Hand-over note after the customer visit: window cleaning robot

The customer sells household appliances and wants a robot that cleans upright window panes by itself, so that nobody has to lean out of an upper floor. It must work indoors and outdoors, in air up to 40 °C, on framed and frameless panes. It must not drive off an open edge. Expected volume is 50,000 a year. This is a mid-priced product: cost counts, but not ahead of staying on the glass.

What they ask for:

- **Size:** at most 240 x 240 mm on the pane and 80 mm off it, because shutters and blinds hang close by. At most 1.5 kg, since people place it with one hand.
- **Cleaning:** it carries 50 ml of water and wets the glass ahead of itself, travelling forwards or backwards. Along a straight frame it leaves no more than 10 mm unwiped.
- **Speed:** at least 50 mm/s up a wet pane.
- **Supply:** their existing adapter gives 24 V and 3.75 A through 5 m of cord. It ends in a 5.5 x 2.1 mm barrel plug with a locking ring. The rating plate will say 72 W when cleaning.
- **Power cut:** it has to stay on the pane for 40 minutes, so that someone can come home and fetch it.
- **Safety rope:** the user ties on a 4 or 5 mm rope. The attachment must take 300 N from a fall.

The user should be able to lift it off by hand, fill it without tools and change whatever does the wiping at home. Their repair shop wants to exchange a worn drive without scrapping the body.

Processes, suppliers and the way it holds on are ours to propose.

---

**What keeps it on the glass**

At the 1.5 kg limit the robot weighs 15 N, and I aim for 1.3 kg. With 50 ml of water that is 13 N. A wet cloth pressed with 16 N drags about 8 N at an assumed friction of 0.5, so a climb takes 21 N. All of it must come from friction on wet glass.

A sliding rim leaks litres a second, which a small diaphragm pump can't follow, so a fan makes the suction. At 2,800 Pa over about 160 x 169 mm it gives 76 N.

**Tracks inside a wiping frame**

One alternative is two rotating pads that wipe and drive. Within 240 mm they can be 120 mm across. With a 15 mm wiping ring each, they enclose 12,700 mm², or 36 N. The climb would then hang on wet cloth at a friction of 13/36 = 0.36 before any drag. I choose a square body with two rubber tracks inside the vacuum and a frame-shaped cloth round them.

The cloth must not steal the tracks' load. A rigid cloth plate would do so whenever the cloth is thick or the pane uneven. So the plate floats, 1.5 mm out and 1.3 mm in, on four springs of 1.5 N, and a silicone bellows seals it to the chassis. The springs take 6 N and the edge probes 3 N, which leaves 67 N on the belts. Vacuum that creeps under the cloth outside the bellows adds about 10 N to the cloth's load, by estimate. The climb needs a friction of 21.2/67 = 0.32.

**The fan and its damp air**

A 60 mm closed impeller at 25,000 rpm has a tip speed of 79 m/s. I estimate 2,900 Pa at a leak of 3 l/s, and up to 12.5 mN m at larger leaks. The brushless motor is rated at 16 mN m. Impeller and shroud are PA6-GF30, moulded and welded, on a knurled brass hub that takes the press fit. The motor's can may reach 105 °C in 40 °C air, by estimate, so its mount is PA6-GF30 too.

The exhaust carries moisture. A covered duct leads it under the main board to nine slots in the chassis.

**A drive that holds without power**

Each track needs 10.5 N at the belt's pitch radius of 15.9 mm: 0.17 N m, or about 0.2 with losses. A spur gearbox could run back when the power fails, and would then need a brake. A single-start worm with a lead angle of 4.8° should hold by friction.

The worm turns a 40-tooth wheel, and a planetary stage of 1 + 42/12 = 4.5 follows, so the ratio is 180. The motor's 7,200 rpm become 40 rpm. Twenty belt teeth of 5 mm make that 67 mm/s. At an assumed efficiency of 0.4, the rated 0.3 N m asks 0.3/(180 x 0.4) = 4.2 mN m of the motor. That is 3.1 W at 7,200 rpm, and I buy a 4 W motor. A 2 x 6 x 2.5 mm ball bearing at the shaft's end backs the worm.

The worm is turned brass, its wheel acetal, and the cases PA6-GF30. The EPDM belt is vulcanised round a polyester cord that keeps its pitch, so it needs no tensioner.

**Finding an open edge**

An optical sensor that looks for clear glass is easily fooled by water and reflections. I use a sprung acetal plunger in each corner. Past an edge it drops 3 mm, and its pin leaves a light beam. The plungers stand 93 mm from the middle, and the cloth's opening ends at 64 mm in the direction of travel. The pin clears the beam about 2 mm past the edge, which leaves some 27 mm, or 0.4 s, before the vacuum opens.

**Water in both directions**

Two ultrasonic mesh discs sit at each end, and the leading pair works. A small pump sends water past all four and back to the vented tank, so air is swept out and the discs see little pressure. The tank measures about 38 x 39 x 34 mm inside. A weighted pick-up tube finds its lowest wall at any heading.

**Handle, rope and plug**

A rigid handle with 20 mm of finger room would stand about 88 mm off the glass, over the limit. A soft strap lies flat instead. Its slotted ends slide 7 mm each, so it lifts about 20 mm. A pull against the full 76 N puts 19 N along each of four screws. With the strap lifted 20 mm it also draws each end inward with 38 x 58/20 = 110 N, or 55 N on each post.

The rope loops round a 4 mm stainless pin with a free span of 7 mm. At 300 N it bends with 300 x 7/4 = 525 N mm, or 84 MPa. Its ends sit in the chassis and in a PA6-GF30 anchor, which also holds the supply socket. Ribs lead the pull on to the chassis's belly.

**Moulded pieces at 50,000 a year**

This volume pays for moulds, so nearly every structural piece is injection moulded, with drafted walls of mostly 1.4 to 2.5 mm. Chassis, shell and cloth plate are PC-ABS. Most seals are pressed silicone; gaskets are die-cut foam. Motors, pump, mesh discs, battery, socket and speaker are bought.

**Leads, assembly and repair**

Every lead plugs into the main board, and none crosses a moving joint. Nearly everything goes into the chassis from above: tracks, tank, fan, probes, battery, pump, board, nozzles, tubes. The shell closes it with four screws from below. Bellows, cloth plate, filler plug and cloth follow. The cloth is held by hook-and-loop strips.

A track module is exchanged whole, on two screws. The main board covers one of them, and tubes and leads cross above the module, so these come off first. On the right the tank comes out too, since its return barb reaches just over the motor's case. I accept that for a workshop job.

**Check against the brief**

- **Size:** met as drawn, 216 x 216 x 69 mm, not counting the adapter's plug, which stands out at the lower edge. The body for the larger pack must keep within 240 x 240 x 80 mm.
- **Mass:** met as drawn, 1.3 kg, or 1.35 kg with the water. The larger pack alone brings the filled robot to about 1.5 kg, so the limit is to be checked again with the larger body.
- **Water, 50 ml:** met; 38.4 x 39.4 x 34.4 mm is 52 ml, of which rounded corners and fittings take about 1 ml.
- **Wetting ahead:** to be tested. The discs spray parallel to the pane, 33.5 mm off it, so only the mist's spread can bring it to the glass. If too little lands there, the nozzle panels must tilt the discs toward the pane.
- **Unwiped strip:** met along a frame: 216/2 - 206/2 = 5 mm, of the 10 mm allowed. In a pane's corner the cut-outs for the probes leave about 37 mm along the diagonal.
- **Speed:** to be tested. The motor's rated speed gives 67 mm/s, but grip on wet, dirty glass decides. At a leak of 4.5 l/s I estimate only 2,300 Pa, and the climb then needs a friction of 0.4. Should the belts slip at that, the fan must give more pressure.
- **Open edges:** to be tested, with the stopping distance.
- **Supply and 72 W:** met by the ratings. Fan 2.3 A, tracks 0.4 A and the rest about 0.3 A make 3 A of the adapter's 3.75 A, and the socket fits a 5.5 x 2.1 mm plug. Its snout is threaded M8 x 0.75; the customer has yet to tell us the thread of the locking ring.
- **40 minutes after a power cut:** missed. The pack holds 14.8 V x 0.65 Ah = 9.6 Wh, which allows only 14 W over 40 minutes. I estimate 15 minutes, and the bay has no room for a pack 2.7 times the size. Before release the pack must grow to 3.5 x 14.8 x 40/60 = 35 Wh for its highest current of 3.5 A, or 35/0.8 = 44 Wh when new if ageing takes a fifth, and the body with it, because a robot that lets go after a quarter of an hour may fall before anyone is home. Even high-capacity cells, at about 200 Wh/kg, add 0.15 kg to today's 0.07 kg, so mass and grip have to be worked out again. The model still has the 9.6 Wh pack and the smaller body.
- **Rope, 300 N:** the pin holds, with 84 MPa against a yield of about 200 MPa for stainless 304; the mouldings round it are to be tested.
- **40 °C and outdoor use:** to be tested, the fan motor first. Its maker has to state whether the can may reach the estimated 105 °C.
- **Worm holding without power:** to be tested, since grease brings its friction angle close to the lead angle. If it runs back, it needs a thicker worm with a smaller lead angle, or a brake.
- **Lifting off by hand:** to be tested, with the strap pulled against the full suction.
- **Filling, cloth and drive exchange:** met by the layout: the filler's plug pulls out by its tab, the cloth peels off its strips, and two screws hold each track module.
- **Cost:** not costed; moulds, bought parts and assembly have to be priced before release.

design.py (build123d, millimetres) builds the pieces and their assembly, and ends with product, the parts list, where each made piece names the folder of its shop programs. Its other words: bodies: what moves as one, the first standing still; joins: how the copies of a body hold; joints: a tree, each at 0 in the pose drawn; stops: copies that meet at the end of a range; couples: gears, screws, belts and cables; followers: pushed along until they touch; springs: their two ends; cables: drawn only; order: each copy with the way it comes from, and how far; show: about six seconds of the product at work; stands: false if it is held, hung or bolted down; mounted: what a wall, door or bench holds; bends: pressed aside as the other moves; in_place: wound, tied or threaded where it sits; yearly: how many are made in a year; spec: the ratings, loads, sizes and flows of such a product; drives: what moves each axis; tools: tool points with their payload. Part 1 of 3:

FILE: design.py
"""Square tracked window cleaning robot, 216 x 216 x 69 mm.

The robot's own frame: X across the grip, Y along it toward the button, Z the height above the glass.
UPRIGHT hangs it on a vertical pane.
"""

from functools import cache
from math import acos, atan, cos, degrees, pi, radians, sin, tan

from build123d import *


SIDE, HEIGHT = 216, 69
WALL, THIN, FLOOR, RIB = 2, 1.6, 2.5, 1.4
DRAFT, FINE_DRAFT, SHUT_DRAFT = 1, 0.6, 3
BIG, SMALL = 2.9, 2.2  # thread-forming screws
PILOT = {BIG: 2.3, SMALL: 1.75}
CLEAR = {BIG: 3.3, SMALL: 2.6}
BOARD_T, FOAM_T, FOAM_GAP = 1.6, 1.5, 1

# Shell: each row is height, width, length and corner radius
SEAM_Z, CROWN_Z, SHELL_WALL = 19, 62.7, 2.2
SKIN = [(SEAM_Z, 210, 210, 9), (51.5, 206.6, 206.6, 8.5), (54.3, 202, 202, 8), (CROWN_Z, 107.4, 161.2, 17)]
CEILING_Z = 58.8
ROOM = [(SEAM_Z, 205.6, 205.6, 6.8), (50.6, 202.3, 202.3, 6.3), (52.2, 199.6, 199.6, 7), (CEILING_Z, 126, 169, 14.5)]
RECESS_X, RECESS_Y, RECESS_Z, RECESS_R, RECESS_LEAN, RECESS_SPREAD = 67.5, 64.5, 54, 6, 41, 40.5
RECESS_BEVEL, NOTCH_BEVEL = 1, 0.8
PANEL_W, PANEL_L, PANEL_R, PANEL_T, PANEL_GAP = 103, 157.2, 15, 1.8, 0.25
PANEL_Z = CROWN_Z - PANEL_T
PANEL_PIN = 3.6
NOTCH_X, NOTCH_W, NOTCH_Y, NOTCH_R = -54.5, 15, -94.5, 2.5
NOTCH_Z = 25  # below it a tab of the chassis shuts the notch
TAB_Y, TAB_L, TAB_H = 46, 40, 1.6
SPEAKER_AT, SPEAKER_PITCH, SPEAKER_STAGGER, SPEAKER_SLOT, SPEAKER_DOT = (79, 63), 3.1, 2.2, (11.5, 1.6), (5.8, 3.3, 1.8)
SPEAKER_D, SPEAKER_T, SPEAKER_Z = 20, 4, 51
LIP_SIDE, LIP_H = 207.1, 2.5
SHELL_SCREW, TOWER_Z, TOWER_BORE = (72, 93), 40, 6.6

# Grip and button
WRAP_W, WRAP_L, WRAP_H, LEATHER = 29.2, 108.4, 5.5, 1
WRAP_Y = -3.4  # the button's cap is the longer one
WRAP_GAP = 2  # its ends meet underneath
SEAM_X, SEAM_SINK, STITCH, STITCH_PITCH, THREAD_D = 12.8, 0.2, 2.8, 4, 0.6
CAP_W, CAP_END, CAP_R, CAP_BEVEL, CAP_TOP = 30.6, 78.4, 3, (2.5, 3.8), 1.6
CAP_SCREW, CAP_BOSS, STRAP_SLIDE = (8.7, WRAP_L / 2 + 4), 4.6, 7
TONGUE_W, TONGUE_T, TONGUE_BAR, TONGUE_NOTCH = 26.4, 2.2, 4, 8.8
CORE_END = CAP_SCREW[1] + CAP_BOSS / 2 + 0.2 + STRAP_SLIDE + TONGUE_BAR
BUTTON_Y, BUTTON_D = 67.3, 15
BUTTON_TOP, BUTTON_T = HEIGHT - 0.2, 1.4
BUTTON_FLANGE, BUTTON_FLANGE_T, BUTTON_GAP, BUTTON_HOLE = 17, 1, 0.4, 10
SWITCH_Z, SWITCH_W, SWITCH_BODY, SWITCH_H, SWITCH_TRAVEL = 53.5, 6, 3.5, 5, 0.3
BUTTON_TRAVEL, BUTTON_SEAT_Z = BUTTON_GAP + SWITCH_TRAVEL, SWITCH_Z + SWITCH_BODY
BUTTON_SPRING = (5.2, 0.45, round(BUTTON_TOP - BUTTON_T - BUTTON_SEAT_Z, 1))
BUTTON_BOARD, BUTTON_BOARD_SCREW, BUTTON_PLUG = (34, 18), 13, -5.5

# Chassis
CHASSIS_SIDE, CHASSIS_R, SKIRT_Z, SKIRT_L, UNDER_Z = 209.4, 8.7, 9, 184, 11
FLOOR_Z = UNDER_Z + FLOOR
CHASSIS_INSIDE = CHASSIS_SIDE - 2 * SHELL_WALL
BELLY_W, BELLY_L, BELLY_R, BELLY_Z = 154, 124, 4, 3
BELLY_TOP = BELLY_Z + FLOOR
RIB_X, RIB_Y, RIB_H, BELLY_RIBS = 54.5, 72, 3, (-4, 10)
GRILLE_HOLE, GRILLE_PITCH, GRILLE_RINGS = 3.2, 4.8, 6
VENT_PITCH, SIDE_VENT = 9.5, (2.4, 7)
EXHAUST, EXHAUST_PITCH, EXHAUST_SLOTS, EXHAUST_Y = (6.2, 6.6), 8, 9, 92.8
DUCT_MOUTH, DUCT_W, DUCT_Y, DUCT_Z, DUCT_COVER_T = 48, 74, (30, 70, 96.4), 18.8, 1.5
DUCT_SCREWS = [(-22, 80), (22, 80)]
PRESSURE_AT, PRESSURE_BORE, PRESSURE_HOLE = (22, 50), 8, 1.5
LAMP_AT, LAMP_D, LAMP_SEAT_Z = (6, 52), 3, 9
PLUG_BORE, DAM, DAM_Y = 9, (30, 1.2), -38

# Pad plate, cloth and seal
PLATE_SIDE, PLATE_Z, PLATE_RIM_Z, PLATE_RIM, PLATE_BAND, PLATE_BAND_L, PLATE_POCKETS = 214, 4, 7.7, 1.7, 10, 183, 16
PLATE_TOP = PLATE_Z + FLOOR
PLATE_OUT, PLATE_IN = 1.5, SKIRT_Z - PLATE_RIM_Z  # travel
FLOAT_AT, FLOAT_POST, HAT_BORE, HAT_Z, FLOAT_BORE, FLOAT_SPRING = (92, 55), 6, 10, 13, 14.6, (9, 0.6, 10)
FLOAT_STOP_Z = HAT_Z - WALL - PLATE_OUT
FLOAT_TOP = HAT_Z + FLOAT_SPRING[2]
CLOTH_SIDE, CLOTH_CUT, CLOTH_TIP_R, CLOTH_OPENING = 206, 10, 2, (BELLY_W + 2, BELLY_L + 4, BELLY_R + 1)
HOOK, HOOK_SINK, HOOK_SIDE_X, HOOK_END = (60, 12, 0.8), 1.1, 94, (35, 95.5)
SEAL_PATH, SEAL_GROOVE, SEAL_SINK, SEAL_RIB, SEAL_GRIP = (164, 173, 10), 1.6, 1.3, 1.2, 0.1
SEAL_FOLD, SEAL_WEB, SEAL_HEEL, SEAL_LEAD = 4.4, 0.6, 1.4, 0.5
SEAL_MID = (UNDER_Z - SEAL_SINK + PLATE_TOP) / 2

# Corner bumpers and probes
BUMPER_R, BUMPER_Z, BUMPER_TOP, BUMPER_L, BUMPER_LEAN, BUMPER_WALL, BUMPER_GAP = 8, 5.2, 11, 12, 7, 2.4, 0.6
BUMPER_W, BUMPER_NECK = 15, 10.5
BUMPER_HEEL, BUMPER_SCREW = 4, 7  # in x and in y from the probe
BUMPER_SCREW_Z = UNDER_Z + WALL
PROBE_XY, PROBE_D, PROBE_BORE, PROBE_FLOOR, PROBE_PIN, PROBE_PIN_Z = 93, 10.2, 7.6, 4, 2.2, 30
PROBE_TIP_R, PROBE_RAMP = 2.5, 42
PROBE_DROP, PROBE_LIFT, COLLAR_D, COLLAR_T, GUIDE_D, GUIDE_Z = 3, 1.5, 12.8, 1.5, 13.2, 19
COLLAR_Z, PROBE_FLAT = GUIDE_Z + PROBE_DROP, COLLAR_D / 2 - 0.5  # the flat hides the gate
PROBE_CAP_Z = COLLAR_Z + COLLAR_T + PROBE_LIFT
PROBE_SPRING = (6.4, 0.4, PROBE_CAP_Z - PROBE_FLOOR)
SENSOR_Z, SENSOR_PEG, SENSOR_SCREW, SENSOR_PLUG, SENSOR_EAR, SENSOR_BOARD = 33, 6, 13, 22, 8, (-5, 27, 13)

# Track modules, in their own frame: x along the track, y up from the axles, z outboard from the belt's middle
TRACK_X, AXLE_Z, AXLE_Y, AXLE_D, AXLE_END = 61, 19, 35, 2.5, 13.7
DRIVE_PIN_L, IDLER_PIN_L, AXLE_BORE, LAND = 45, 28, AXLE_D + 0.15, 4
BELT_W, BELT_PITCH, BELT_TOOTH, BELT_TREAD = 16, 5, (2.6, 1.7, 1.2), (1.2, 0.6)
WHEEL_TEETH, WHEEL_R, WHEEL_HALF, WHEEL_RIM_R, FLANGE_R, FLANGE_T, HUB_HALF = 20, 15.5, 8.3, 12.6, 17, 1, 9.5
BELT_CORD, DRIVE_HUB, IDLER_HUB = (13, 0.8), 11, 6.5
CHAMBER, CASE_END, CASE_TOP = 9.8, 57.5, 23.5
CASE_FOOT = BELLY_TOP + FOAM_GAP - AXLE_Z
CASE_SIDE = CHAMBER + WALL
CASE_SCREWS = [(0, 0), (-53.7, 19.7), (53.7, 19.7)]
CASE_PEGS, PEG_D = [(-10.5, -6), (10.5, -6)], 3
LUG_Y, LUG_T = 65, 3
TRACK_SLOT = 2 * CHAMBER + 1
TRACK_GASKET = (TRACK_SLOT + 5.4, 2 * CASE_END + 2, 1.5), (TRACK_SLOT, 2 * CASE_END - 7, 1.5)
MODULE, PRESSURE_ANGLE, BACKLASH = 0.5, 20, 0.06
SUN_TEETH, PLANET_TEETH, WORM_WHEEL_TEETH = 12, 15, 40
RING_TEETH = SUN_TEETH + 2 * PLANET_TEETH
PLANET_ORBIT = MODULE * (SUN_TEETH + PLANET_TEETH) / 2
PLANET_RATIO = 1 + RING_TEETH / SUN_TEETH
PLANET_W, PLANET_PIN, CARRIER_R, CARRIER_T, JOURNAL_D, SQUARE = 4.6, 3, 9.4, 2.4, 9, 6
SPACER_FLAT = 10.6  # the flat hides the gate
CARRIER_Z = -CASE_SIDE - 0.3 - CARRIER_T
RING_Z, SPACER_T, SPLIT_Z, GEAR_ROOM_R, GEAR_CASE_R = -19.7, 1, -24.5, 11.3, 12.7
WORM_WHEEL_W, CAP_DEPTH = 5, 6
WORM_D, WORM_L, WORM_HUB, WORM_HUB_D, WORM_CHAMFER = 6, 12, 3, 4.4, 0.5
WORM_LEAD, LEAD_ANGLE = pi * MODULE, degrees(atan(MODULE / WORM_D))
WORM_Y = (MODULE * WORM_WHEEL_TEETH + WORM_D) / 2
MOTOR_D, MOTOR_L, MOTOR_X, MOTOR_NOSE, MOTOR_SHAFT, ENCODER = 24.4, 30.8, -49, (6.4, 1.7), 2, (21, 6)
SHAFT_TAIL = 0.5  # a motor's shaft stands out behind it, so that the press's anvil backs the shaft and spares the bearings
MOTOR_BOX = (MOTOR_L + 4, MOTOR_D + 4.2)
MOTOR_MID = MOTOR_X - MOTOR_L / 2
MOTOR_HOLES, MOTOR_SCREW_L, MOTOR_SCREW_HEAD = [(0, -8.5), (0, 8.5)], 4, 5.6  # a 370 motor's face: two M3 holes, 17 apart
WORM_BOX, WORM_ROOM_END = (-48, -21.8, 5, 19), -27.9
WORM_BEARING, WORM_BEARING_X = (6, 2.5), -26.6  # MR62, on the motor's shaft
MOTOR_CAP_SCREWS = [(-53, -3.1), (-66, 29.1), (-31, 20.8)]
MOTOR_CAP_PEGS, MOTOR_CAP_PEG = [(-74, -2.6), (-40, 20.3)], 2

# Fan
FAN_R, FAN_SEAT_Z, WELL_TOP, MOUNT_T, HOOD_TOP, INLET_D = 35, 10, 26.5, 2.5, 55.8, 24
WELL_Z = FAN_SEAT_Z + FOAM_GAP
WELL_FLOOR = WELL_Z + 1.8
MOUNT_TOP = WELL_TOP + MOUNT_T
FAN_EAR_R, FAN_EAR_ANGLES = 41, (35, 145, 200, 340)
IMPELLER_R, EYE_R, BLADE_Z, BLADE_H, BLADE_T, BLADES, BLADE_SWEEP, DISC_T = 30, 13.9, 15.8, 6, 1.2, 11, 50, 1.2
BLADE_START_R, BLADE_STEP = 10, 1
FAN_MOTOR, FAN_PILOT, FAN_SHAFT, FAN_BOLT_R, FAN_BOLTS = (32, 23), (10, 1.5), (3, 12), 9.5, 3
HOOD_NOTCH, IMPELLER_HUB, HUB_GROOVE = (4, 5.4), (6, 9), (5, 2)
HUB_Z = MOUNT_TOP - FAN_SHAFT[1]
FAN_GASKET, PRESSURE_GASKET = (2 * FAN_R - 1, 2 * FAN_R - 9), (PRESSURE_BORE + 6.4, PRESSURE_BORE + 0.2)

# Spray system
TANK_W, TANK_L, TANK_Y, TANK_R, TANK_Z, TANK_TOP = 42, 43, -60.5, 5, 17, 53
TANK_SCREW, TANK_BOSS_Z, FILLER_AT, NECK_D, NECK_STEP_Z, ORING = (11, -86.5), 17.6, (0, -49.5), 12, BELLY_TOP + 2, 1.5
NECK_SOCKET = NECK_D + 2.5
TANK_RETURN, LEVEL_PINS, LEVEL_PIN, TANK_VENT = (-47, 49.2), [(-9, -74), (-3, -77)], (1.5, 12), (0, -47)
ELBOW_AT, ELBOW_BODY, ELBOW_STEM, ELBOW_SPIGOT = (0, -56.5, TANK_TOP + 2.7), 5.4, (3.4, 3.6), (1.2, 3.5)
PICK_UP_TUBE, PICK_UP_Z, SINKER, SINKER_Y = (2, 1, 8), 34, (7, 8), -70
BARB_D, BARB_BORE, BARB_L, TUBE_D, TUBE_BORE, TUBE_BEND = 3.4, 1.2, 7, 5, 3, 10
NOZZLE_Y, NOZZLE_Z, NOZZLE_X, NOZZLE_SCREW = 101.1, 33.5, 11, (18.6, 9)
NOZZLE_PANEL, NOZZLE_PANEL_T, NOZZLE_FLANGE = (56, 46, 28.8), 2.3, 31.5
DISC_D, MESH_T, DISC_FREE, DISC_Z, SEAT_R, SEAT_WAIST = 16, 0.7, 13, -0.85, 9.3, 8
CUSHION_T, SEAT_T, SEAT_GAP, NOZZLE_BOSS, LEAD_SLOT = 1, 2.2, 2.75, 5, 3
MANIFOLD_BARB, MANIFOLD_POST, MANIFOLD_WELL, CHANNEL = (23, -6.4), 7.2, 16, (2.2, 1.2)
PUMP_AT, PUMP_D, PUMP_L, PUMP_PORTS, PUMP_FOOT_Z, PUMP_EAR = (89, 7, 28), 18, 42, 4, 17, 31

# Supply and main board
BATTERY, BATTERY_ROOM, BATTERY_X, BATTERY_PAD, COVER_Z, COVER_SCREW = (19, 58, 29), 3, -88.4, 3, 21, 36.5
BATTERY_Z, BATTERY_PAD_SIZE = FLOOR_Z + 0.7 * BATTERY_PAD, (BATTERY[0] - 1, BATTERY[1] - 2, 2)
ANCHOR_Z, ANCHOR_TOP, ANCHOR_WALL_Y, ANCHOR_FRONT_Y, SHELF_Z, JACK_Z = 21, 51, -95, -101, 32, 43.5
ANCHOR_SCREWS, ANCHOR_EAR, ANCHOR_EAR_T = [(-60, -85.5), (-40.5, -96)], 3.6, 3.5
SOCKET_NECK, SOCKET_FLATS, SOCKET_SNOUT = 8, 7.2, 8.2
ROPE_GAP, ROPE_PIN, ROPE_PIN_Y = 6, (4, 20), -98.5
ROPE_BACK_Y = ROPE_PIN_Y + ROPE_PIN[0] / 2 + ROPE_GAP
ROPE_RIBS, ROPE_RIB, ROPE_RIB_Y = (-66.5, -60, NOTCH_X), 2.2, -70.5
ROPE_PIN_Z = SHELF_Z + 2.5 - ROPE_PIN[1]
MAIN_Z, MAIN_Y, MAIN_BAY, MAIN_STEM, MAIN_WING = 27, (29.5, 38, 62, 87.5), 22, 46, 80
MAIN_SCREWS = [(-41, 43), (41, 43), (-44, 83.5), (44, 83.5)]
PH, XH, VH = 2, 2.5, 3.96  # pitches of the JST sockets
SOCKETS = {
    "supply": (-31, 36), "battery": (-41, 55), "fan": (0, 43), "left motor": (-16, 42), "right motor": (42, 56), "level": (12, 42),
    "lower mist": (30, 42), "upper mist": (31, 84), "button": (-31, 84), "probe 1": (60, 73), "probe 2": (-74.5, 83), "probe 3": (-74.5, 75),
    "probe 4": (50.5, 66), "pump": (60, 66.5), "speaker": (50.5, 73),
}


def corners(x, y):
    return [(x, y), (-x, y), (-x, -y), (x, -y)]


def polar(radius, angle):
    return radius * cos(radians(angle)), radius * sin(radians(angle))


def lean(height, draft=DRAFT):
    return abs(height) * tan(radians(draft))


GRIP_SCREWS = [(x, WRAP_Y + y) for x, y in corners(*CAP_SCREW)]
BUMPER_SCREWS = corners(PROBE_XY - BUMPER_SCREW, PROBE_XY - BUMPER_SCREW)
FAN_EARS = [polar(FAN_EAR_R, angle) for angle in FAN_EAR_ANGLES]
FAN_BOLT_PLACES = [polar(FAN_BOLT_R, 90 + 360 * k / FAN_BOLTS) for k in range(FAN_BOLTS)]
HOOK_PLACES = [Pos(x, y) for x, y in corners(*HOOK_END)] + [Pos(x, 0) * Rot(0, 0, 90) for x in (HOOK_SIDE_X, -HOOK_SIDE_X)]
PUMP_SCREWS = [(PUMP_AT[0], PUMP_AT[1] + way * PUMP_EAR) for way in (-1, 1)]
TANK_SCREWS = [(way * TANK_SCREW[0], TANK_SCREW[1]) for way in (-1, 1)]
COVER_SCREWS = [(BATTERY_X, way * COVER_SCREW) for way in (-1, 1)]


# Features that the mouldings share. Each works on the part that is being built.
def drafted(sketch, height, draft=DRAFT, mode=Mode.ADD):
    """Extrudes a level sketch up or down; its sides lean in by the draft, or out if that is negative."""
    solids = []
    for face in sketch.faces():
        prism = Solid.extrude(face, (0, 0, height))
        sides = [f for f in prism.faces() if abs(f.normal_at().Z) < 0.5]
        solids.append(prism.draft(sides, Plane((0, 0, face.center().Z), z_dir=(0, 0, height)), draft) if draft else prism)
    add(solids, mode=mode)


def blocks(places, width, length, root, tip, radius=0, draft=DRAFT, mode=Mode.ADD):
    """Drafted pads, ribs or pockets that have the given size at their root."""
    with BuildSketch(Plane.XY.offset(root)) as plan:
        with Locations(*places):
            RectangleRounded(width, length, radius) if radius else Rectangle(width, length)
    drafted(plan.sketch, tip - root, draft, mode)


def turned(profile, places=((0, 0),), mode=Mode.ADD):
    """Revolves a profile of (radius, height) about the upright through each place."""
    with BuildPart(mode=Mode.PRIVATE) as feature:
        with BuildSketch(Plane.XZ):
            Polygon(*profile, align=None)
        revolve(axis=Axis.Z)
    with Locations(*places):
        add(feature.part, mode=mode)


def posts(places, diameter, root, tip, draft=FINE_DRAFT, mode=Mode.ADD):
    """Round posts that have the diameter at their tip."""
    turned([(0, root), (diameter / 2 + lean(tip - root, draft), root), (diameter / 2, tip), (0, tip)], places, mode)


def holes(places, diameter, mouth, floor, draft=0, lead=0):
    """Cored holes that have the diameter at their floor, with a lead-in at the mouth."""
    wide, step = diameter / 2 + lean(floor - mouth, draft), lead if floor > mouth else -lead
    entry = [(wide + lead, mouth), (wide, mouth + step)] if lead else [(wide, mouth)]
    turned([(0, mouth), *entry, (diameter / 2, floor), (0, floor)], places, Mode.SUBTRACT)


def pilots(places, screw, mouth, floor):
    """Holes for thread-forming screws, with the pilot size at half their depth."""
    holes(places, PILOT[screw] - lean(floor - mouth, FINE_DRAFT), mouth, floor, FINE_DRAFT, 0.3)


def bosses(places, screw, root, tip, floor=None):
    """Screw bosses, cored down to the wall."""
    posts(places, 2 * screw + 0.2, root, tip)
    pilots(places, screw, tip, root if floor is None else floor)


def lofted(rows):
    with BuildPart(mode=Mode.PRIVATE) as body:
        for height, width, length, radius in rows:
            with BuildSketch(Plane.XY.offset(height)):
                RectangleRounded(width, length, radius)
        loft(ruled=True)
    return body.part


def gear_outline(teeth, addendum=0.9, dedendum=1.25, backlash=BACKLASH):
    """Involute teeth, one of them centred on +x."""
    pitch = MODULE * teeth / 2
    base, tip, root = pitch * cos(radians(PRESSURE_ANGLE)), pitch + addendum * MODULE, pitch - dedendum * MODULE
    start = max(base, root)

    def involute(radius):
        angle = acos(min(base / radius, 1))
        return tan(angle) - angle

    def flank(radius, tooth, side):
        half = (pi * MODULE / 2 - backlash) / (2 * pitch) + involute(pitch) - involute(radius)
        return polar(radius, 360 * tooth / teeth + side * degrees(half))

    edges = []
    for tooth in range(teeth):
        for side in (-1, 1):
            edges.append(Edge.make_three_point_arc(*[flank(radius, tooth, side) for radius in (start, (start + tip) / 2, tip)]))
            if start > root:
                edges.append(Edge.make_line(flank(root, tooth, side), flank(start, tooth, side)))
        edges.append(Edge.make_line(flank(tip, tooth, -1), flank(tip, tooth, 1)))
        edges.append(Edge.make_line(flank(root, tooth, 1), flank(root, tooth + 1, -1)))
    return Face(Wire(edges))


def barb(plane):
    """A tapered spigot that stands on the plane. It stretches a 3 x 5 silicone tube by 13 to 20 %."""
    with BuildPart(mode=Mode.PRIVATE) as spigot:
        turned([(0, 0), (BARB_D / 2 + lean(BARB_L), 0), (BARB_D / 2, BARB_L - 0.4), (BARB_D / 2 - 0.15, BARB_L), (0, BARB_L)])
    add(plane * spigot.part)


def passage(plane, depth):
    """The bore of a barb, from its tip to the depth behind the plane."""
    with BuildPart(mode=Mode.PRIVATE) as bore:
        posts([(0, 0)], BARB_BORE, BARB_L, -depth)
    add(plane * bore.part, mode=Mode.SUBTRACT)


# Shell, panel and grip
def side_recesses(grow=0):
    """The two finger recesses; grown by a wall, they shape the room inside."""
    shift = grow * tan(radians(45 - RECESS_LEAN / 2))
    x, reach = RECESS_X - shift, SIDE / 2 - RECESS_X + shift
    y = RECESS_Y + shift * tan(radians(45 - RECESS_SPREAD / 2))
    wide = y + reach * tan(radians(RECESS_SPREAD))
    with BuildPart(mode=Mode.PRIVATE) as recesses:
        with BuildSketch(Plane.XY.offset(RECESS_Z - grow), mode=Mode.PRIVATE) as floor:
            Polygon((x, y), (x, -y), (x + reach, -wide), (x + reach, wide), align=None)
            fillet(floor.vertices().group_by(Axis.X)[0], RECESS_R + shift)
        drafted(floor.sketch, CROWN_Z + 1 - RECESS_Z + grow, -RECESS_LEAN)
        mirror(about=Plane.YZ)
    return recesses.part


@cache
def shell_room():
    with BuildPart() as room:
        add(lofted(ROOM))
        add(side_recesses(SHELL_WALL), mode=Mode.SUBTRACT)
        blocks([(0, 0)], LIP_SIDE + 0.4, LIP_SIDE + 0.4, SEAM_Z, SEAM_Z + LIP_H + 0.3, CHASSIS_R - 1, mode=Mode.ADD)
    return room.part


def shell_windows(reach=SIDE):
    """The openings in the shell's foot: one for each nozzle panel, and four for the tabs of the chassis."""
    foot, top, high = NOZZLE_PANEL
    with BuildPart(mode=Mode.PRIVATE) as windows:
        for way in (-1, 1):
            with BuildSketch(Plane.XZ.offset(way * (NOZZLE_Y - 1))):
                Polygon((-foot / 2 - 0.3, SEAM_Z), (foot / 2 + 0.3, SEAM_Z), (top / 2 + 0.3, SEAM_Z + high + 0.2), (-top / 2 - 0.3, SEAM_Z + high + 0.2), align=None)
            extrude(amount=way * (reach - NOZZLE_Y))
            with BuildSketch(Plane.YZ.offset(way * LIP_SIDE / 2)):
                with Locations((-TAB_Y, SEAM_Z), (TAB_Y, SEAM_Z)):
                    Trapezoid(TAB_L + 2.2, TAB_H + 0.2, 65, align=(Align.CENTER, Align.MIN))
            extrude(amount=way * (reach - LIP_SIDE / 2))
    return windows.part


def make_shell():
    with BuildPart(mode=Mode.PRIVATE) as inner:
        bosses(corners(*SHELL_SCREW), BIG, CEILING_Z, TOWER_Z, floor=TOWER_Z + 15)
        posts([(way * BUTTON_BOARD_SCREW, BUTTON_Y) for way in (-1, 1)], 2 * SMALL + 0.2, CEILING_Z + 0.5, SWITCH_Z)
        seat, rim = SPEAKER_D / 2 + 0.1, SPEAKER_Z - 2.5
        turned([(seat - 1.2, CEILING_Z), (seat - 1.1, SPEAKER_Z), (seat, SPEAKER_Z), (seat, rim + 0.4), (seat + 0.3, rim), (seat + 1.1, rim), (seat + 1.3, CEILING_Z)], [SPEAKER_AT])
    with BuildPart(mode=Mode.PRIVATE) as hollow:
        add(shell_room())
        add(inner.part, mode=Mode.SUBTRACT)
    with BuildPart() as shell:
        add(lofted(SKIN))
        add(side_recesses(), mode=Mode.SUBTRACT)
        walls = [face for face in shell.faces() if abs(face.normal_at().Z - sin(radians(RECESS_LEAN))) < 0.01 and face.center().Z > RECESS_Z]
        chamfer([edge for face in walls for edge in face.edges() if min(end.Z for end in edge.vertices()) > RECESS_Z + 0.1], RECESS_BEVEL)
        blocks([(NOTCH_X, NOTCH_Y - 8)], NOTCH_W, 16, RECESS_Z + 4, SEAM_Z, NOTCH_R, FINE_DRAFT, Mode.SUBTRACT)
        chamfer([edge for edge in shell.edges(Select.NEW) if min(end.Z for end in edge.vertices()) > RECESS_Z], NOTCH_BEVEL)
        add(hollow.part, mode=Mode.SUBTRACT)
        add(shell_windows(), mode=Mode.SUBTRACT)
        blocks([(0, 0)], PANEL_W + 2 * PANEL_GAP, PANEL_L + 2 * PANEL_GAP, CROWN_Z, PANEL_Z, PANEL_R + PANEL_GAP, mode=Mode.SUBTRACT)
        posts([(0, 0)], PANEL_PIN, PANEL_Z, CROWN_Z)
        holes(GRIP_SCREWS, CLEAR[SMALL], PANEL_Z, CEILING_Z)
        holes([(0, BUTTON_Y)], BUTTON_HOLE, PANEL_Z, CEILING_Z)
        pilots([(way * BUTTON_BOARD_SCREW, BUTTON_Y) for way in (-1, 1)], SMALL, SWITCH_Z, CEILING_Z + 0.5)
        with BuildSketch(Plane.XY.offset(RECESS_Z + 1)):
            with Locations(SPEAKER_AT):
                with Locations(*[(k * SPEAKER_PITCH, k * SPEAKER_STAGGER) for k in (-1, 0, 1)]):
                    SlotOverall(*SPEAKER_SLOT, rotation=90)
                with Locations(*[(k * SPEAKER_DOT[0], k * SPEAKER_DOT[1]) for k in (-1, 1)]):
                    Circle(SPEAKER_DOT[2] / 2)
        extrude(amount=-SHELL_WALL - 1.2, mode=Mode.SUBTRACT)
    return shell.part


def make_centre_panel():
    with BuildPart() as panel:
        blocks([(0, 0)], PANEL_W, PANEL_L, PANEL_Z, CROWN_Z, PANEL_R)
        chamfer(panel.edges().group_by(Axis.Z)[-1], 0.3)
        holes(GRIP_SCREWS, CAP_BOSS + 0.5, CROWN_Z, PANEL_Z)
        holes([(0, BUTTON_Y)], BUTTON_HOLE, CROWN_Z, PANEL_Z)
        holes([(0, 0)], PANEL_PIN + 0.2, PANEL_Z, CROWN_Z, lead=0.3)
    return panel.part


def make_grip_core():
    """A soft strap. Its slotted tongues slide on the posts of the caps, so that it lifts 20 mm for the fingers and then hangs on the posts"""
    width, thick, middle = WRAP_W - 2 * LEATHER, WRAP_H - 2 * LEATHER, CROWN_Z + WRAP_H / 2
    start, (post_x, post_y) = WRAP_L / 2, CAP_SCREW
    with BuildPart() as core:
        with BuildSketch(Plane.XZ):
            with Locations((0, middle)):
                SlotOverall(width, thick)
        extrude(amount=start + 1.2, both=True)
        with BuildSketch(Plane.XY.offset(middle), mode=Mode.PRIVATE) as tongue:
            with Locations((0, start)):
                Rectangle(TONGUE_W, CORE_END - start, align=(Align.CENTER, Align.MIN))
            fillet(tongue.vertices().group_by(Axis.Y)[-1], 2.5)
        for turn in (0, 180):
            drafted(Rot(0, 0, turn) * tongue.sketch, -TONGUE_T)
        with BuildSketch(Plane.XY.offset(CROWN_Z)):
            with Locations(*corners(post_x, post_y + STRAP_SLIDE / 2)):
                SlotCenterToCenter(STRAP_SLIDE, CAP_BOSS + 0.4, rotation=90)
            with Locations((0, -CORE_END), (0, CORE_END)):
                SlotCenterToCenter(3, TONGUE_NOTCH, rotation=90)
        extrude(amount=WRAP_H, mode=Mode.SUBTRACT)
        blocks([(x, y) for x in (-7.5, 0, 7.5) for y in (-25.5, 25.5)], 5, 48, CROWN_Z + LEATHER, CROWN_Z + LEATHER + 1.1, 1, mode=Mode.SUBTRACT)
    return core.part


def make_grip_wrap():
    with BuildPart() as wrap:
        with BuildSketch(Plane.XZ):
            with Locations((0, CROWN_Z + WRAP_H / 2)):
                SlotOverall(WRAP_W, WRAP_H)
                SlotOverall(WRAP_W - 2 * LEATHER, WRAP_H - 2 * LEATHER, mode=Mode.SUBTRACT)
                Rectangle(WRAP_GAP, WRAP_H, align=(Align.CENTER, Align.MAX), mode=Mode.SUBTRACT)
        extrude(amount=WRAP_L / 2, both=True)
    return wrap.part


def make_seam():
    """A lock stitch; z = 0 is the leather's face."""
    count = int(WRAP_L // STITCH_PITCH)
    with BuildPart() as seam:
        with BuildSketch(Plane.YZ):
            with GridLocations(STITCH_PITCH, 0, count, 1):
                SlotOverall(STITCH, THREAD_D)
            with Locations((0, -THREAD_D / 2)):
                Rectangle((count - 1) * STITCH_PITCH, THREAD_D / 3)
        extrude(amount=THREAD_D / 2, both=True)
    return seam.part


def cap_pocket(reach=CAP_END):
    """The room for the grip core's end and the button; it is open toward the grip."""
    with BuildPart(mode=Mode.PRIVATE) as pocket:
        with BuildSketch(Plane.XY.offset(CROWN_Z), mode=Mode.PRIVATE) as plan:
            with Locations((0, CAP_END - CAP_BEVEL[0] - 0.3)):
                RectangleRounded(WRAP_W - 2 * LEATHER + 0.6, reach, 2, align=(Align.CENTER, Align.MAX))
            with Locations((0, BUTTON_Y)):
                Circle(BUTTON_FLANGE / 2 + 0.5)
        drafted(plan.sketch, HEIGHT - CAP_TOP - CROWN_Z, SHUT_DRAFT)
    return pocket.part


def grip_cap(button):
    shift, under = WRAP_Y if button else -WRAP_Y, HEIGHT - CAP_TOP
    start, places = shift + WRAP_L / 2, [(x, shift + y) for x, y in corners(*CAP_SCREW)[:2]]
    with BuildPart() as cap:
        with BuildSketch(Plane.XY.offset(CROWN_Z), mode=Mode.PRIVATE) as plan:
            with Locations((0, start)):
                Rectangle(CAP_W, CAP_END - start, align=(Align.CENTER, Align.MIN))
            fillet(plan.vertices().group_by(Axis.Y)[-1], CAP_R)
        drafted(plan.sketch, HEIGHT - CROWN_Z, FINE_DRAFT)
        with BuildSketch(Plane.YZ):
            Polygon((CAP_END - CAP_BEVEL[0], HEIGHT), (CAP_END, HEIGHT - CAP_BEVEL[1]), (CAP_END, HEIGHT), align=None)
        extrude(amount=CAP_W, both=True, mode=Mode.SUBTRACT)
        add(cap_pocket(), mode=Mode.SUBTRACT)
        bosses(places, SMALL, under, PANEL_Z)
        if button:
            holes([(0, BUTTON_Y)], BUTTON_D + 0.4, under, HEIGHT, lead=0.3)
    return cap.part


def make_button_cap():
    return grip_cap(button=True)


def make_end_cap():
    return grip_cap(button=False)


def make_button():
    """Its stem stands clear of the switch by more than the pieces scatter."""
    top, under, r, foot = BUTTON_TOP, HEIGHT - CAP_TOP, BUTTON_D / 2, SWITCH_Z + SWITCH_H + BUTTON_GAP
    with BuildPart() as button:
        turned([(0, top), (r - 0.4, top), (r, top - 0.4), (r, under), (BUTTON_FLANGE / 2, under), (BUTTON_FLANGE / 2, under - BUTTON_FLANGE_T), (r - 1.2, under - BUTTON_FLANGE_T), (r - 1.3, top - BUTTON_T), (0, top - BUTTON_T)])
        posts([(0, 0)], 2.2, top - BUTTON_T, foot)
    return button.part


# Chassis, pad plate and corners
def nozzle_guides():
    """Ribs behind and beside the flanges of both nozzle panels."""
    back = NOZZLE_Y - THIN - 0.1
    blocks(corners(NOZZLE_FLANGE - 0.7, back - 0.8), 4.6, THIN, FLOOR_Z, NOZZLE_Z - 4, draft=FINE_DRAFT)
    blocks(corners(NOZZLE_FLANGE + 1, back + 0.4), THIN, 4, FLOOR_Z, NOZZLE_Z - 4, draft=FINE_DRAFT)
    blocks(corners(NOZZLE_FLANGE - 0.3, NOZZLE_Y + 1), 4.2, 1.8, FLOOR_Z, SEAM_Z + LIP_H, draft=FINE_DRAFT)


def seal_ring(width, root, tip, mode=Mode.ADD):
    """A rib or groove along the path of the plate seal."""
    across, along, radius = SEAL_PATH
    with BuildSketch(Plane.XY.offset(root)) as plan:
        RectangleRounded(across + width, along + width, radius + width / 2)
        RectangleRounded(across - width, along - width, radius - width / 2, mode=Mode.SUBTRACT)
    drafted(plan.sketch, tip - root, 0, mode)


def duct_plan(height, grow=0):
    """The exhaust duct, from inside the fan well to the slots."""
    mouth, wide, (flare, knee, end) = DUCT_MOUTH / 2 + grow, DUCT_W / 2 + grow, DUCT_Y
    side = [(mouth, FAN_R / 2), (mouth, flare), (wide, knee), (wide, end + grow)]
    with BuildSketch(Plane.XY.offset(height), mode=Mode.PRIVATE) as plan:
        Polygon(*side, *[(-x, y) for x, y in reversed(side)], align=None)
    return plan.sketch


def duct_walls():
    """They stand in the belly and on the floor, and end at the fan well."""
    with BuildPart(mode=Mode.PRIVATE) as walls:
        drafted(duct_plan(DUCT_Z, RIB), BELLY_TOP - DUCT_Z, -FINE_DRAFT)
        drafted(duct_plan(DUCT_Z), BELLY_TOP - DUCT_Z, FINE_DRAFT, Mode.SUBTRACT)
        blocks([(0, BELLY_L / 2 - 1 + SIDE / 2)], SIDE, SIDE, FLOOR_Z - 1, BELLY_TOP, draft=0, mode=Mode.SUBTRACT)
        holes([(0, 0)], 2 * FAN_R + 0.1, DUCT_Z, FAN_SEAT_Z, DRAFT)
        holes([(0, 0)], 2 * FAN_R - 5, FAN_SEAT_Z, BELLY_TOP)
    return walls.part


def make_chassis():
    centre, probes, floats = [(0, 0)], corners(PROBE_XY, PROBE_XY), corners(*FLOAT_AT)
    with BuildPart() as chassis:
        # Tray, with the lip and the tabs that enter the shell
        blocks(centre, CHASSIS_SIDE, CHASSIS_SIDE, SEAM_Z, SKIRT_Z, CHASSIS_R)
        blocks(centre, CHASSIS_INSIDE, CHASSIS_INSIDE, SKIRT_Z, UNDER_Z, CHASSIS_R - WALL, mode=Mode.SUBTRACT)
        blocks(corners(SKIRT_L / 2 + 10, SKIRT_L / 2 + 10), 20, 20, SKIRT_Z, UNDER_Z, mode=Mode.SUBTRACT)
        blocks(centre, LIP_SIDE, LIP_SIDE, SEAM_Z, SEAM_Z + LIP_H, CHASSIS_R - 1.2)
        for way in (-1, 1):
            with BuildSketch(Plane.YZ.offset(way * CHASSIS_SIDE / 2)):
                with Locations((-TAB_Y, SEAM_Z), (TAB_Y, SEAM_Z)):
                    Trapezoid(TAB_L + 1.5, TAB_H, 65, align=(Align.CENTER, Align.MIN))
            extrude(amount=-way * WALL)
        blocks(centre, CHASSIS_INSIDE, CHASSIS_INSIDE, SEAM_Z + LIP_H, FLOOR_Z, CHASSIS_R - SHELL_WALL, mode=Mode.SUBTRACT)
        blocks(centre, NOZZLE_PANEL[0] + 0.6, SIDE, SEAM_Z + LIP_H, SEAM_Z, mode=Mode.SUBTRACT)
        blocks([(NOTCH_X, WALL / 2 - CHASSIS_SIDE / 2 + 0.1)], NOTCH_W - 1.4, WALL - 0.2, SEAM_Z, NOTCH_Z, draft=FINE_DRAFT)
        nozzle_guides()
        # Groove of the plate seal, and the belly with a dam between filler and grille
        seal_ring(SEAL_GROOVE + 2 * SEAL_RIB, UNDER_Z, UNDER_Z - SEAL_SINK)
        seal_ring(SEAL_GROOVE, UNDER_Z - SEAL_SINK, UNDER_Z, Mode.SUBTRACT)
        blocks(centre, BELLY_W, BELLY_L, UNDER_Z, BELLY_Z, BELLY_R)
        blocks(centre, BELLY_W - 2 * WALL, BELLY_L - 2 * WALL, FLOOR_Z, BELLY_TOP, BELLY_R - WALL, mode=Mode.SUBTRACT)
        blocks([(0, DAM_Y)], DAM[0], RIB, BELLY_Z, BELLY_Z - DAM[1], 0.5)
        posts(centre, 4.8, BELLY_Z, BELLY_Z - DAM[1], 5)  # the gate's pad
        # Ribs, exhaust duct and the seat of the fan gasket
        add(duct_walls())
        wall, well = CHASSIS_INSIDE / 2, TRACK_X - TRACK_GASKET[0][0] / 2 - 0.5
        blocks(corners(RIB_X, (wall + BELLY_L / 2) / 2), RIB, wall - BELLY_L / 2, FLOOR_Z, FLOOR_Z + RIB_H)
        blocks(corners((wall + RIB_X) / 2, RIB_Y), wall - RIB_X, RIB, FLOOR_Z, FLOOR_Z + RIB_H)
        blocks([(way * (well + FAN_R - 3.4) / 2, y) for way in (-1, 1) for y in BELLY_RIBS], well - FAN_R + 3.4, RIB, BELLY_TOP, BELLY_TOP + RIB_H)
        # Webs that lead a fall on the rope from the anchor to the belly; they step down under the track module's lug
        for end, top in ((ROPE_RIB_Y, ANCHOR_Z - 0.3), (-BELLY_L / 2 + 1, AXLE_Z - 0.3)):
            blocks([(x, (end - wall - 0.5) / 2) for x in ROPE_RIBS], ROPE_RIB, wall + 0.5 + end, FLOOR_Z, top, draft=FINE_DRAFT)
        blocks([((ROPE_RIBS[0] + NOTCH_X) / 2, ANCHOR_SCREWS[0][1])], NOTCH_X - ROPE_RIBS[0], ROPE_RIB, FLOOR_Z, ANCHOR_Z - 0.3, draft=FINE_DRAFT)
        blocks([(ANCHOR_SCREWS[0][0], ANCHOR_SCREWS[0][1] + 4)], 3.8, 8, FLOOR_Z, ANCHOR_Z - 0.3, 1.5, FINE_DRAFT)
        turned([(FAN_R - 3.6, BELLY_TOP), (FAN_R - 1.4, BELLY_TOP), (FAN_R - 1.5, FAN_SEAT_Z), (FAN_R - 3.5, FAN_SEAT_Z)])
        # Pressure chimney, lamp seat and filler socket
        posts([PRESSURE_AT], PRESSURE_BORE + 3.4, BELLY_TOP, MAIN_Z - FOAM_GAP)
        holes([PRESSURE_AT], PRESSURE_BORE, MAIN_Z - FOAM_GAP, BELLY_TOP, FINE_DRAFT)
        holes([PRESSURE_AT], PRESSURE_HOLE, BELLY_TOP, BELLY_Z)
        posts([LAMP_AT], LAMP_D + 3, BELLY_TOP, LAMP_SEAT_Z)
        holes([LAMP_AT], LAMP_D, LAMP_SEAT_Z, BELLY_Z, lead=0.3)
        posts([FILLER_AT], NECK_SOCKET + 3.2, BELLY_TOP, NECK_STEP_Z + 1.5)
        holes([FILLER_AT], NECK_SOCKET, NECK_STEP_Z + 1.5, BELLY_TOP, lead=0.6)
        holes([FILLER_AT], NECK_D + 0.4, BELLY_TOP, BELLY_Z)
        # Towers for the plate springs and the shell screws, and the probe guides
        posts(floats, FLOAT_BORE + 2 * THIN, FLOOR_Z, FLOAT_TOP + WALL)
        holes(floats, FLOAT_BORE, UNDER_Z, FLOAT_TOP, FINE_DRAFT, 0.4)
        bosses(floats, BIG, FLOAT_TOP, FLOAT_STOP_Z)
        posts(corners(*SHELL_SCREW), TOWER_BORE + 2 * THIN, FLOOR_Z, TOWER_Z)
        holes(corners(*SHELL_SCREW), TOWER_BORE, UNDER_Z, TOWER_Z - WALL, FINE_DRAFT)
        holes(corners(*SHELL_SCREW), CLEAR[BIG], TOWER_Z, TOWER_Z - WALL)
        posts(probes, GUIDE_D, FLOOR_Z, GUIDE_Z)
        holes(probes, PROBE_D + 0.2, GUIDE_Z, UNDER_Z, FINE_DRAFT, 0.3)
        holes(probes, GUIDE_D + 0.2, UNDER_Z, UNDER_Z + 1, lead=0.3)
        holes(BUMPER_SCREWS, CLEAR[SMALL], FLOOR_Z, UNDER_Z)
        holes(BUMPER_SCREWS, 2 * SMALL + 0.4, FLOOR_Z, BUMPER_SCREW_Z)
        # Screw bosses
        for places, tip in ((FAN_EARS, WELL_TOP - WALL), (MAIN_SCREWS[:2], MAIN_Z)):
            bosses(places, BIG, BELLY_TOP, tip, floor=tip - 10)
            holes(places, 3, BELLY_Z, tip - 10 - THIN, FINE_DRAFT)
        bosses(corners(TRACK_X, LUG_Y), BIG, FLOOR_Z, AXLE_Z, floor=UNDER_Z + 1)
        bosses(corners(PROBE_XY, PROBE_XY - SENSOR_SCREW), BIG, FLOOR_Z, PROBE_CAP_Z)
        bosses(MAIN_SCREWS[2:], BIG, FLOOR_Z, MAIN_Z)
        bosses(COVER_SCREWS + ANCHOR_SCREWS, BIG, FLOOR_Z, COVER_Z, floor=FLOOR_Z - 0.8)
        bosses(PUMP_SCREWS, SMALL, FLOOR_Z, PUMP_FOOT_Z, floor=UNDER_Z)
        bosses(TANK_SCREWS, SMALL, FLOOR_Z, TANK_BOSS_Z, floor=UNDER_Z + 1.2)
        bosses(DUCT_SCREWS, SMALL, FLOOR_Z, DUCT_Z, floor=FLOOR_Z - 0.5)
        posts([(NOTCH_X, ROPE_PIN_Y)], ROPE_PIN[0] + 3, FLOOR_Z, NOTCH_Z)
        blocks([(NOTCH_X, ROPE_PIN_Y - 2.7)], 6, 2.8, FLOOR_Z, SEAM_Z + LIP_H, draft=FINE_DRAFT)
        holes([(NOTCH_X, ROPE_PIN_Y)], ROPE_PIN[0] + 0.05, NOTCH_Z, ROPE_PIN_Z, FINE_DRAFT, 0.3)
        # Track slots, intake grille, drains and exhaust slots
        with BuildSketch(Plane.XY.offset(BELLY_Z)):
            with Locations((-TRACK_X, 0), (TRACK_X, 0)):
                RectangleRounded(TRACK_SLOT, 2 * (AXLE_Y + WHEEL_R) + 2, 1.5)
            for ring in range(1, GRILLE_RINGS + 1):
                with PolarLocations(ring * GRILLE_PITCH, 6 * ring):
                    Circle(GRILLE_HOLE / 2)
            with GridLocations(CHASSIS_INSIDE - SIDE_VENT[0] - 3, VENT_PITCH, 2, 8):
                RectangleRounded(*SIDE_VENT, 1)
            with Locations((0, EXHAUST_Y)), GridLocations(EXHAUST_PITCH, 0, EXHAUST_SLOTS, 1):
                RectangleRounded(*EXHAUST, 1)
        extrude(amount=FLOOR_Z - BELLY_Z, mode=Mode.SUBTRACT)
    return chassis.part


def bumper_arm(grow=0):
    """From the bumper's screw, round its probe, out to the corner; about the probe."""
    with BuildSketch(mode=Mode.PRIVATE) as arm:
        SlotCenterPoint((-BUMPER_HEEL / 2, -BUMPER_HEEL / 2), (0, 0), BUMPER_W + 2 * grow)
        Rectangle(BUMPER_L, BUMPER_NECK + 2 * grow, 45, (Align.MIN, Align.CENTER))
    return arm.sketch


def make_pad_plate():
    floats, pitch = corners(*FLOAT_AT), VENT_PITCH
    with BuildPart() as plate:
        with BuildSketch(Plane.XY.offset(PLATE_Z), mode=Mode.PRIVATE) as plan:
            Rectangle(PLATE_SIDE, PLATE_SIDE)
            with Locations(*[Pos(x, y) * Rot(0, 0, 90 * k) for k, (x, y) in enumerate(corners(PROBE_XY, PROBE_XY))]):
                add(bumper_arm(BUMPER_GAP), mode=Mode.SUBTRACT)
            with Locations(*corners(SIDE / 2, SIDE / 2)):
                Rectangle(2 * (BUMPER_L + BUMPER_GAP), 2 * (BUMPER_L + BUMPER_GAP), mode=Mode.SUBTRACT)
        drafted(plan.sketch, PLATE_RIM_Z - PLATE_Z)
        blocks(corners(SIDE / 2, SIDE / 2), SIDE - PLATE_BAND_L, SIDE - PLATE_BAND_L, PLATE_RIM_Z, PLATE_TOP, mode=Mode.SUBTRACT)
        blocks([(0, 0)], PLATE_SIDE - 2 * PLATE_BAND, PLATE_SIDE - 2 * PLATE_BAND, PLATE_RIM_Z, PLATE_TOP, 2, mode=Mode.SUBTRACT)
        with BuildSketch(Plane.XY.offset(PLATE_RIM_Z)):
            with PolarLocations(PLATE_SIDE / 2 - PLATE_BAND / 2, 4), GridLocations(0, pitch, 1, PLATE_POCKETS):
                Rectangle(PLATE_BAND - 2 * PLATE_RIM, pitch - 1.2)
        extrude(amount=PLATE_TOP - PLATE_RIM_Z, mode=Mode.SUBTRACT)
        # Groove of the seal, opening, ways for the driver to the shell screws, spring hats and recesses for the hook strips
        seal_ring(SEAL_GROOVE, PLATE_TOP, PLATE_TOP - SEAL_SINK, Mode.SUBTRACT)
        holes(corners(*SHELL_SCREW), TOWER_BORE, PLATE_TOP, PLATE_Z)
        blocks([(0, 0)], BELLY_W + 2, BELLY_L + 2, PLATE_TOP, PLATE_Z, BELLY_R + 1, mode=Mode.SUBTRACT)
        posts(floats, HAT_BORE + 3, PLATE_TOP, HAT_Z)
        holes(floats, HAT_BORE, PLATE_Z, HAT_Z - WALL, FINE_DRAFT)
        holes(floats, FLOAT_POST + 0.8, HAT_Z, HAT_Z - WALL, lead=0.3)
        blocks(HOOK_PLACES, HOOK[0] + 0.6, HOOK[1] + 0.6, PLATE_Z, PLATE_Z + HOOK_SINK, 1, 0, Mode.SUBTRACT)
    return plate.part

def make_plate_seal():
    """A bellows with one bead pressed into the chassis and one into the plate. Its fold follows the plate's whole travel, clear of the belly.
    The beads' flat backs meet at the plate's inner stop, so pressing the plate there drives both beads home"""
    bead, root, back = SEAL_GROOVE / 2 + SEAL_GRIP, UNDER_Z - SEAL_SINK - 0.2, SEAL_MID + PLATE_IN / 2
    nose = [(-bead, UNDER_Z - SEAL_LEAD), (SEAL_LEAD - bead, UNDER_Z), (bead - SEAL_LEAD, UNDER_Z), (bead, UNDER_Z - SEAL_LEAD)]
    upper = [(-SEAL_FOLD, SEAL_MID + SEAL_WEB / 2), (-bead, root), *nose, (bead, back), (-SEAL_HEEL, back)]
    lower = [(out, 2 * SEAL_MID - z) for out, z in reversed(upper)]
    with BuildSketch() as path:
        RectangleRounded(*SEAL_PATH)
    with BuildPart() as seal:
        with BuildSketch(Plane.XZ):
            with Locations((SEAL_PATH[0] / 2, 0)):
                Polygon(*upper, (1 - SEAL_FOLD, SEAL_MID), *lower, align=None)
        sweep(path=path.wire())
    return seal.part


def make_cloth():
    """Microfibre, with a cut-out for each probe"""
    with BuildPart() as cloth:
        with BuildSketch() as plan:
            Rectangle(CLOTH_SIDE, CLOTH_SIDE)
            with PolarLocations((PROBE_XY - BUMPER_HEEL) * 2**0.5 + 20, 4, 45):
                SlotCenterToCenter(40, 2 * CLOTH_CUT, mode=Mode.SUBTRACT)
            fillet([v for v in plan.vertices() if max(abs(v.X), abs(v.Y)) > CLOTH_SIDE / 2 - 0.01], CLOTH_TIP_R)
            RectangleRounded(*CLOTH_OPENING, mode=Mode.SUBTRACT)
        extrude(amount=PLATE_Z)
    return cloth.part


def make_bumper():
    """About its probe, for the corner toward +x and +y."""
    out, floor = SIDE / 2 - PROBE_XY, BUMPER_Z + THIN
    with BuildPart() as bumper:
        blocks([(out, out)], 2 * BUMPER_L, 2 * BUMPER_L, BUMPER_Z, BUMPER_TOP)
        blocks([(0, 0)], 2 * out, 2 * out, BUMPER_Z, BUMPER_TOP, BUMPER_R, BUMPER_LEAN, Mode.INTERSECT)
        blocks([(0, 0)], 2 * (out - BUMPER_WALL), 2 * (out - BUMPER_WALL), BUMPER_TOP, floor, BUMPER_R - BUMPER_WALL, mode=Mode.SUBTRACT)
        drafted(Pos(0, 0, BUMPER_Z) * bumper_arm(), THIN)
        hub = GUIDE_D / 2
        turned([(0, floor), (hub + 0.1, floor), (hub, UNDER_Z + 0.7), (hub - 0.3, UNDER_Z + 1), (0, UNDER_Z + 1)])
        holes([(0, 0)], PROBE_D + 0.2, UNDER_Z + 1, BUMPER_Z, FINE_DRAFT)
        bosses([(-BUMPER_SCREW, -BUMPER_SCREW)], SMALL, floor, UNDER_Z, floor=BUMPER_Z)
    return bumper.part


def make_probe():
    """Its tip rides on the glass and its pin shades the sensor. The cone is higher than the drop, so it climbs back over the pane's edge"""
    top, low, pin = COLLAR_Z + COLLAR_T, PROBE_D / 2 - lean(COLLAR_Z - 3.5, FINE_DRAFT), PROBE_PIN / 2
    tip = (PROBE_TIP_R * sin(radians(PROBE_RAMP)), PROBE_TIP_R * (1 - cos(radians(PROBE_RAMP))))
    knee = (low, tip[1] + (low - tip[0]) * tan(radians(PROBE_RAMP)))
    with BuildPart() as probe:
        with BuildSketch(Plane.XZ):
            with BuildLine():
                TangentArc((0, 0), tip, tangent=(1, 0))
                Polyline(tip, knee, (PROBE_D / 2, COLLAR_Z), (COLLAR_D / 2, COLLAR_Z), (COLLAR_D / 2, top), (0, top), (0, 0))
            make_face()
        revolve(axis=Axis.Z)
        holes([(0, 0)], PROBE_BORE - 0.4, top, PROBE_FLOOR, FINE_DRAFT, 0.3)
        turned([(0, PROBE_FLOOR), (pin + lean(PROBE_PIN_Z - PROBE_FLOOR, FINE_DRAFT), PROBE_FLOOR), (pin, PROBE_PIN_Z - 0.5), (pin - 0.3, PROBE_PIN_Z), (0, PROBE_PIN_Z)])
        blocks([(PROBE_FLAT + 1, 0)], 2, COLLAR_D, COLLAR_Z, top, draft=0, mode=Mode.SUBTRACT)
    return probe.part


def make_probe_cap():
    """Seats the probe's spring and carries its sensor board"""
    top, bore = PROBE_CAP_Z + THIN, GUIDE_D + 0.15
    with BuildPart() as cap:
        with BuildSketch(Plane.XY.offset(PROBE_CAP_Z), mode=Mode.PRIVATE) as plan:
            Circle(bore / 2 + THIN)
            SlotCenterPoint((SENSOR_SCREW / 2, 0), (SENSOR_SCREW, 0), SENSOR_EAR)
        drafted(plan.sketch, THIN)
        posts([(0, 0)], bore + 2 * THIN - 0.2, PROBE_CAP_Z, GUIDE_Z - 2)
        holes([(0, 0)], bore - 0.1, GUIDE_Z - 2, PROBE_CAP_Z, FINE_DRAFT, 0.3)
        holes([(0, 0)], PROBE_PIN + 1, PROBE_CAP_Z, top, lead=0.3)
        blocks([(SENSOR_SCREW / 2 + 1.3, 0)], SENSOR_SCREW - 2.6, RIB, top, SENSOR_Z - 0.4, draft=FINE_DRAFT)
        posts([(SENSOR_SCREW, 0)], 6.4, top, SENSOR_Z)
        holes([(SENSOR_SCREW, 0)], CLEAR[BIG], SENSOR_Z, PROBE_CAP_Z, FINE_DRAFT)
        posts([(SENSOR_PEG, 0)], 3, top, SENSOR_Z)
        posts([(SENSOR_PEG, 0)], 1.8, SENSOR_Z, SENSOR_Z + BOARD_T + 0.4, 2)
    return cap.part


# Track modules
def belt_case(way):
    """One half of the belt chamber: side plate, rim and the two lugs. way: 1 outboard, -1 inboard."""
    high = CASE_TOP - CASE_FOOT
    with BuildSketch(Plane.XY.offset(way * CHAMBER)) as plan:
        with Locations((0, CASE_FOOT)):
            Rectangle(2 * CASE_END, high, align=(Align.CENTER, Align.MIN))
        fillet(plan.vertices().group_by(Axis.Y)[-1], 3.8)
        with Locations((0, LUG_T / 2)):
            RectangleRounded(2 * LUG_Y + 9, LUG_T + 0.15, 0.6)
    drafted(plan.sketch, way * WALL, FINE_DRAFT)
    drafted(plan.sketch, -way * CHAMBER, FINE_DRAFT)
    blocks([(0, CASE_TOP - WALL - high / 2)], 2 * (CASE_END - WALL), high, way * CHAMBER, 0, 1.8, -FINE_DRAFT, Mode.SUBTRACT)
    with Locations((-LUG_Y, 0, 0), (LUG_Y, 0, 0)):
        Cylinder(CLEAR[BIG] / 2, 3 * LUG_T, rotation=(90, 0, 0), mode=Mode.SUBTRACT)


def gear_case(root, tip):
    """The solid outline round gears, worm and motor."""
    x0, x1, y0, y1 = WORM_BOX
    posts([(-AXLE_Y, 0)], 2 * GEAR_CASE_R - 2 * lean(tip - root, FINE_DRAFT), root, tip)
    blocks([((x0 + x1) / 2, (y0 + y1) / 2)], x1 - x0, y1 - y0, root, tip, 0.5, FINE_DRAFT)
    blocks([(MOTOR_MID, WORM_Y)], *MOTOR_BOX, root, tip, 2, FINE_DRAFT)
    posts(MOTOR_CAP_SCREWS, 2 * BIG + 0.2, root, tip)
    posts(MOTOR_CAP_PEGS, MOTOR_CAP_PEG + 2.6, root, tip)


def along_motor(diameter, x0, x1, aside=0):
    with Locations(((x0 + x1) / 2, WORM_Y + aside, SPLIT_Z)):
        Cylinder(diameter / 2, abs(x1 - x0), rotation=(0, 90, 0), mode=Mode.SUBTRACT)


def worm_room(mouth, floor, bottom):
    x0, x1, y1 = MOTOR_X + 1.8, WORM_ROOM_END, WORM_BOX[3] - THIN
    blocks([((x0 + x1) / 2, (bottom + y1) / 2)], x1 - x0, y1 - bottom, mouth, floor, 0.5, FINE_DRAFT, Mode.SUBTRACT)


def motor_ends():
    """Half holes for the motor's nose, its encoder, the two screw heads that take its torque, and the worm's bearing, which is shut in both ways."""
    across, wide = WORM_BEARING
    for _, aside in MOTOR_HOLES:
        along_motor(MOTOR_SCREW_HEAD + 0.2, MOTOR_X - 1, MOTOR_X + 5, aside)
    along_motor(across, WORM_BEARING_X - 0.03, WORM_BEARING_X + wide + 0.03)
    along_motor(across - 1.2, WORM_ROOM_END - 1, WORM_BEARING_X + wide + 0.8)
    along_motor(MOTOR_NOSE[0] + 0.1, MOTOR_X - 1, MOTOR_X + 3)
    along_motor(ENCODER[0] + 1, MOTOR_X - MOTOR_L + 1, MOTOR_X - MOTOR_L - 3)


@cache
def make_inner_shell_right():
    drive, idler = [(-AXLE_Y, 0)], [(AXLE_Y, 0)]
    with BuildPart() as shell:
        gear_case(-CHAMBER, SPLIT_Z)
        worm_room(SPLIT_Z, -CASE_SIDE, WORM_BOX[2] + THIN)
        posts(drive, 2 * GEAR_CASE_R - 2 * lean(SPLIT_Z + CHAMBER, FINE_DRAFT), -CHAMBER, SPLIT_Z)
        worm_room(SPLIT_Z, RING_Z, WORM_Y - 4.3)
        belt_case(-1)
        # Worm wheel chamber, ring gear and the carrier's bearing
        holes(drive, 2 * GEAR_ROOM_R, SPLIT_Z, RING_Z, FINE_DRAFT)
        with BuildSketch(Plane.XY.offset(RING_Z)):
            with Locations(*drive):
                add(gear_outline(RING_TEETH, 1.15, 0.7, -BACKLASH))
        extrude(amount=CARRIER_Z - RING_Z, mode=Mode.SUBTRACT)
        holes(drive, 2 * CARRIER_R + 0.8, CARRIER_Z, -CASE_SIDE, DRAFT)
        holes(drive, JOURNAL_D + 0.2, -CASE_SIDE, -CHAMBER, lead=0.3)
        # Motor bed with two saddles, and a core under the worm's bearing
        blocks([(MOTOR_MID, WORM_Y)], MOTOR_L + 0.4, MOTOR_D + 1, SPLIT_Z, -CASE_SIDE, 0.5, FINE_DRAFT, Mode.SUBTRACT)
        blocks([(MOTOR_MID + way * 10, WORM_Y) for way in (-1, 1)], THIN, MOTOR_D + 2, -CASE_SIDE, SPLIT_Z, draft=FINE_DRAFT)
        along_motor(MOTOR_D, MOTOR_X - 1, MOTOR_X - MOTOR_L + 1)
        motor_ends()
        blocks([((WORM_ROOM_END + WORM_BOX[1]) / 2, WORM_Y + 0.8)], 3, 9, -CHAMBER, RING_Z, 1, FINE_DRAFT, Mode.SUBTRACT)
        pilots(MOTOR_CAP_SCREWS, BIG, SPLIT_Z, -CASE_SIDE)
        holes(MOTOR_CAP_PEGS, MOTOR_CAP_PEG - 0.1, SPLIT_Z, -CASE_SIDE, FINE_DRAFT, 0.3)
        # Idler pin's seat, and what joins the outer shell
        seat = AXLE_END - IDLER_PIN_L - 0.2
        posts(idler, AXLE_D + 3.6, -CASE_SIDE, seat - 1.3)
        holes(idler, AXLE_D + 0.05, -CHAMBER, seat, lead=0.3)
        bosses(CASE_SCREWS, BIG, -CHAMBER, 0)
        turned([(0, -CHAMBER), (PEG_D / 2 + 0.15, -CHAMBER), (PEG_D / 2, 0), (PEG_D / 2, 2.6), (PEG_D / 2 - 0.4, 3), (0, 3)], CASE_PEGS)
    return shell.part


def make_inner_shell_left():
    with BuildPart() as shell:
        add(mirror(make_inner_shell_right(), Plane.XY, mode=Mode.PRIVATE))
    return shell.part


def make_outer_shell():
    axles = [(-AXLE_Y, 0), (AXLE_Y, 0)]
    with BuildPart() as shell:
        belt_case(1)
        posts(axles, AXLE_D + 3.6, CASE_SIDE, AXLE_END + 1.5)
        holes(axles, AXLE_D + 0.05, CHAMBER, AXLE_END + 0.2, lead=0.4)
        posts(CASE_SCREWS + CASE_PEGS, 2 * BIG + 0.2, CHAMBER, 0)
        holes(CASE_SCREWS, CLEAR[BIG] - 0.1, 0, CASE_SIDE, FINE_DRAFT)
        holes(CASE_PEGS, PEG_D - 0.05, 0, CHAMBER, FINE_DRAFT, 0.4)
    return shell.part
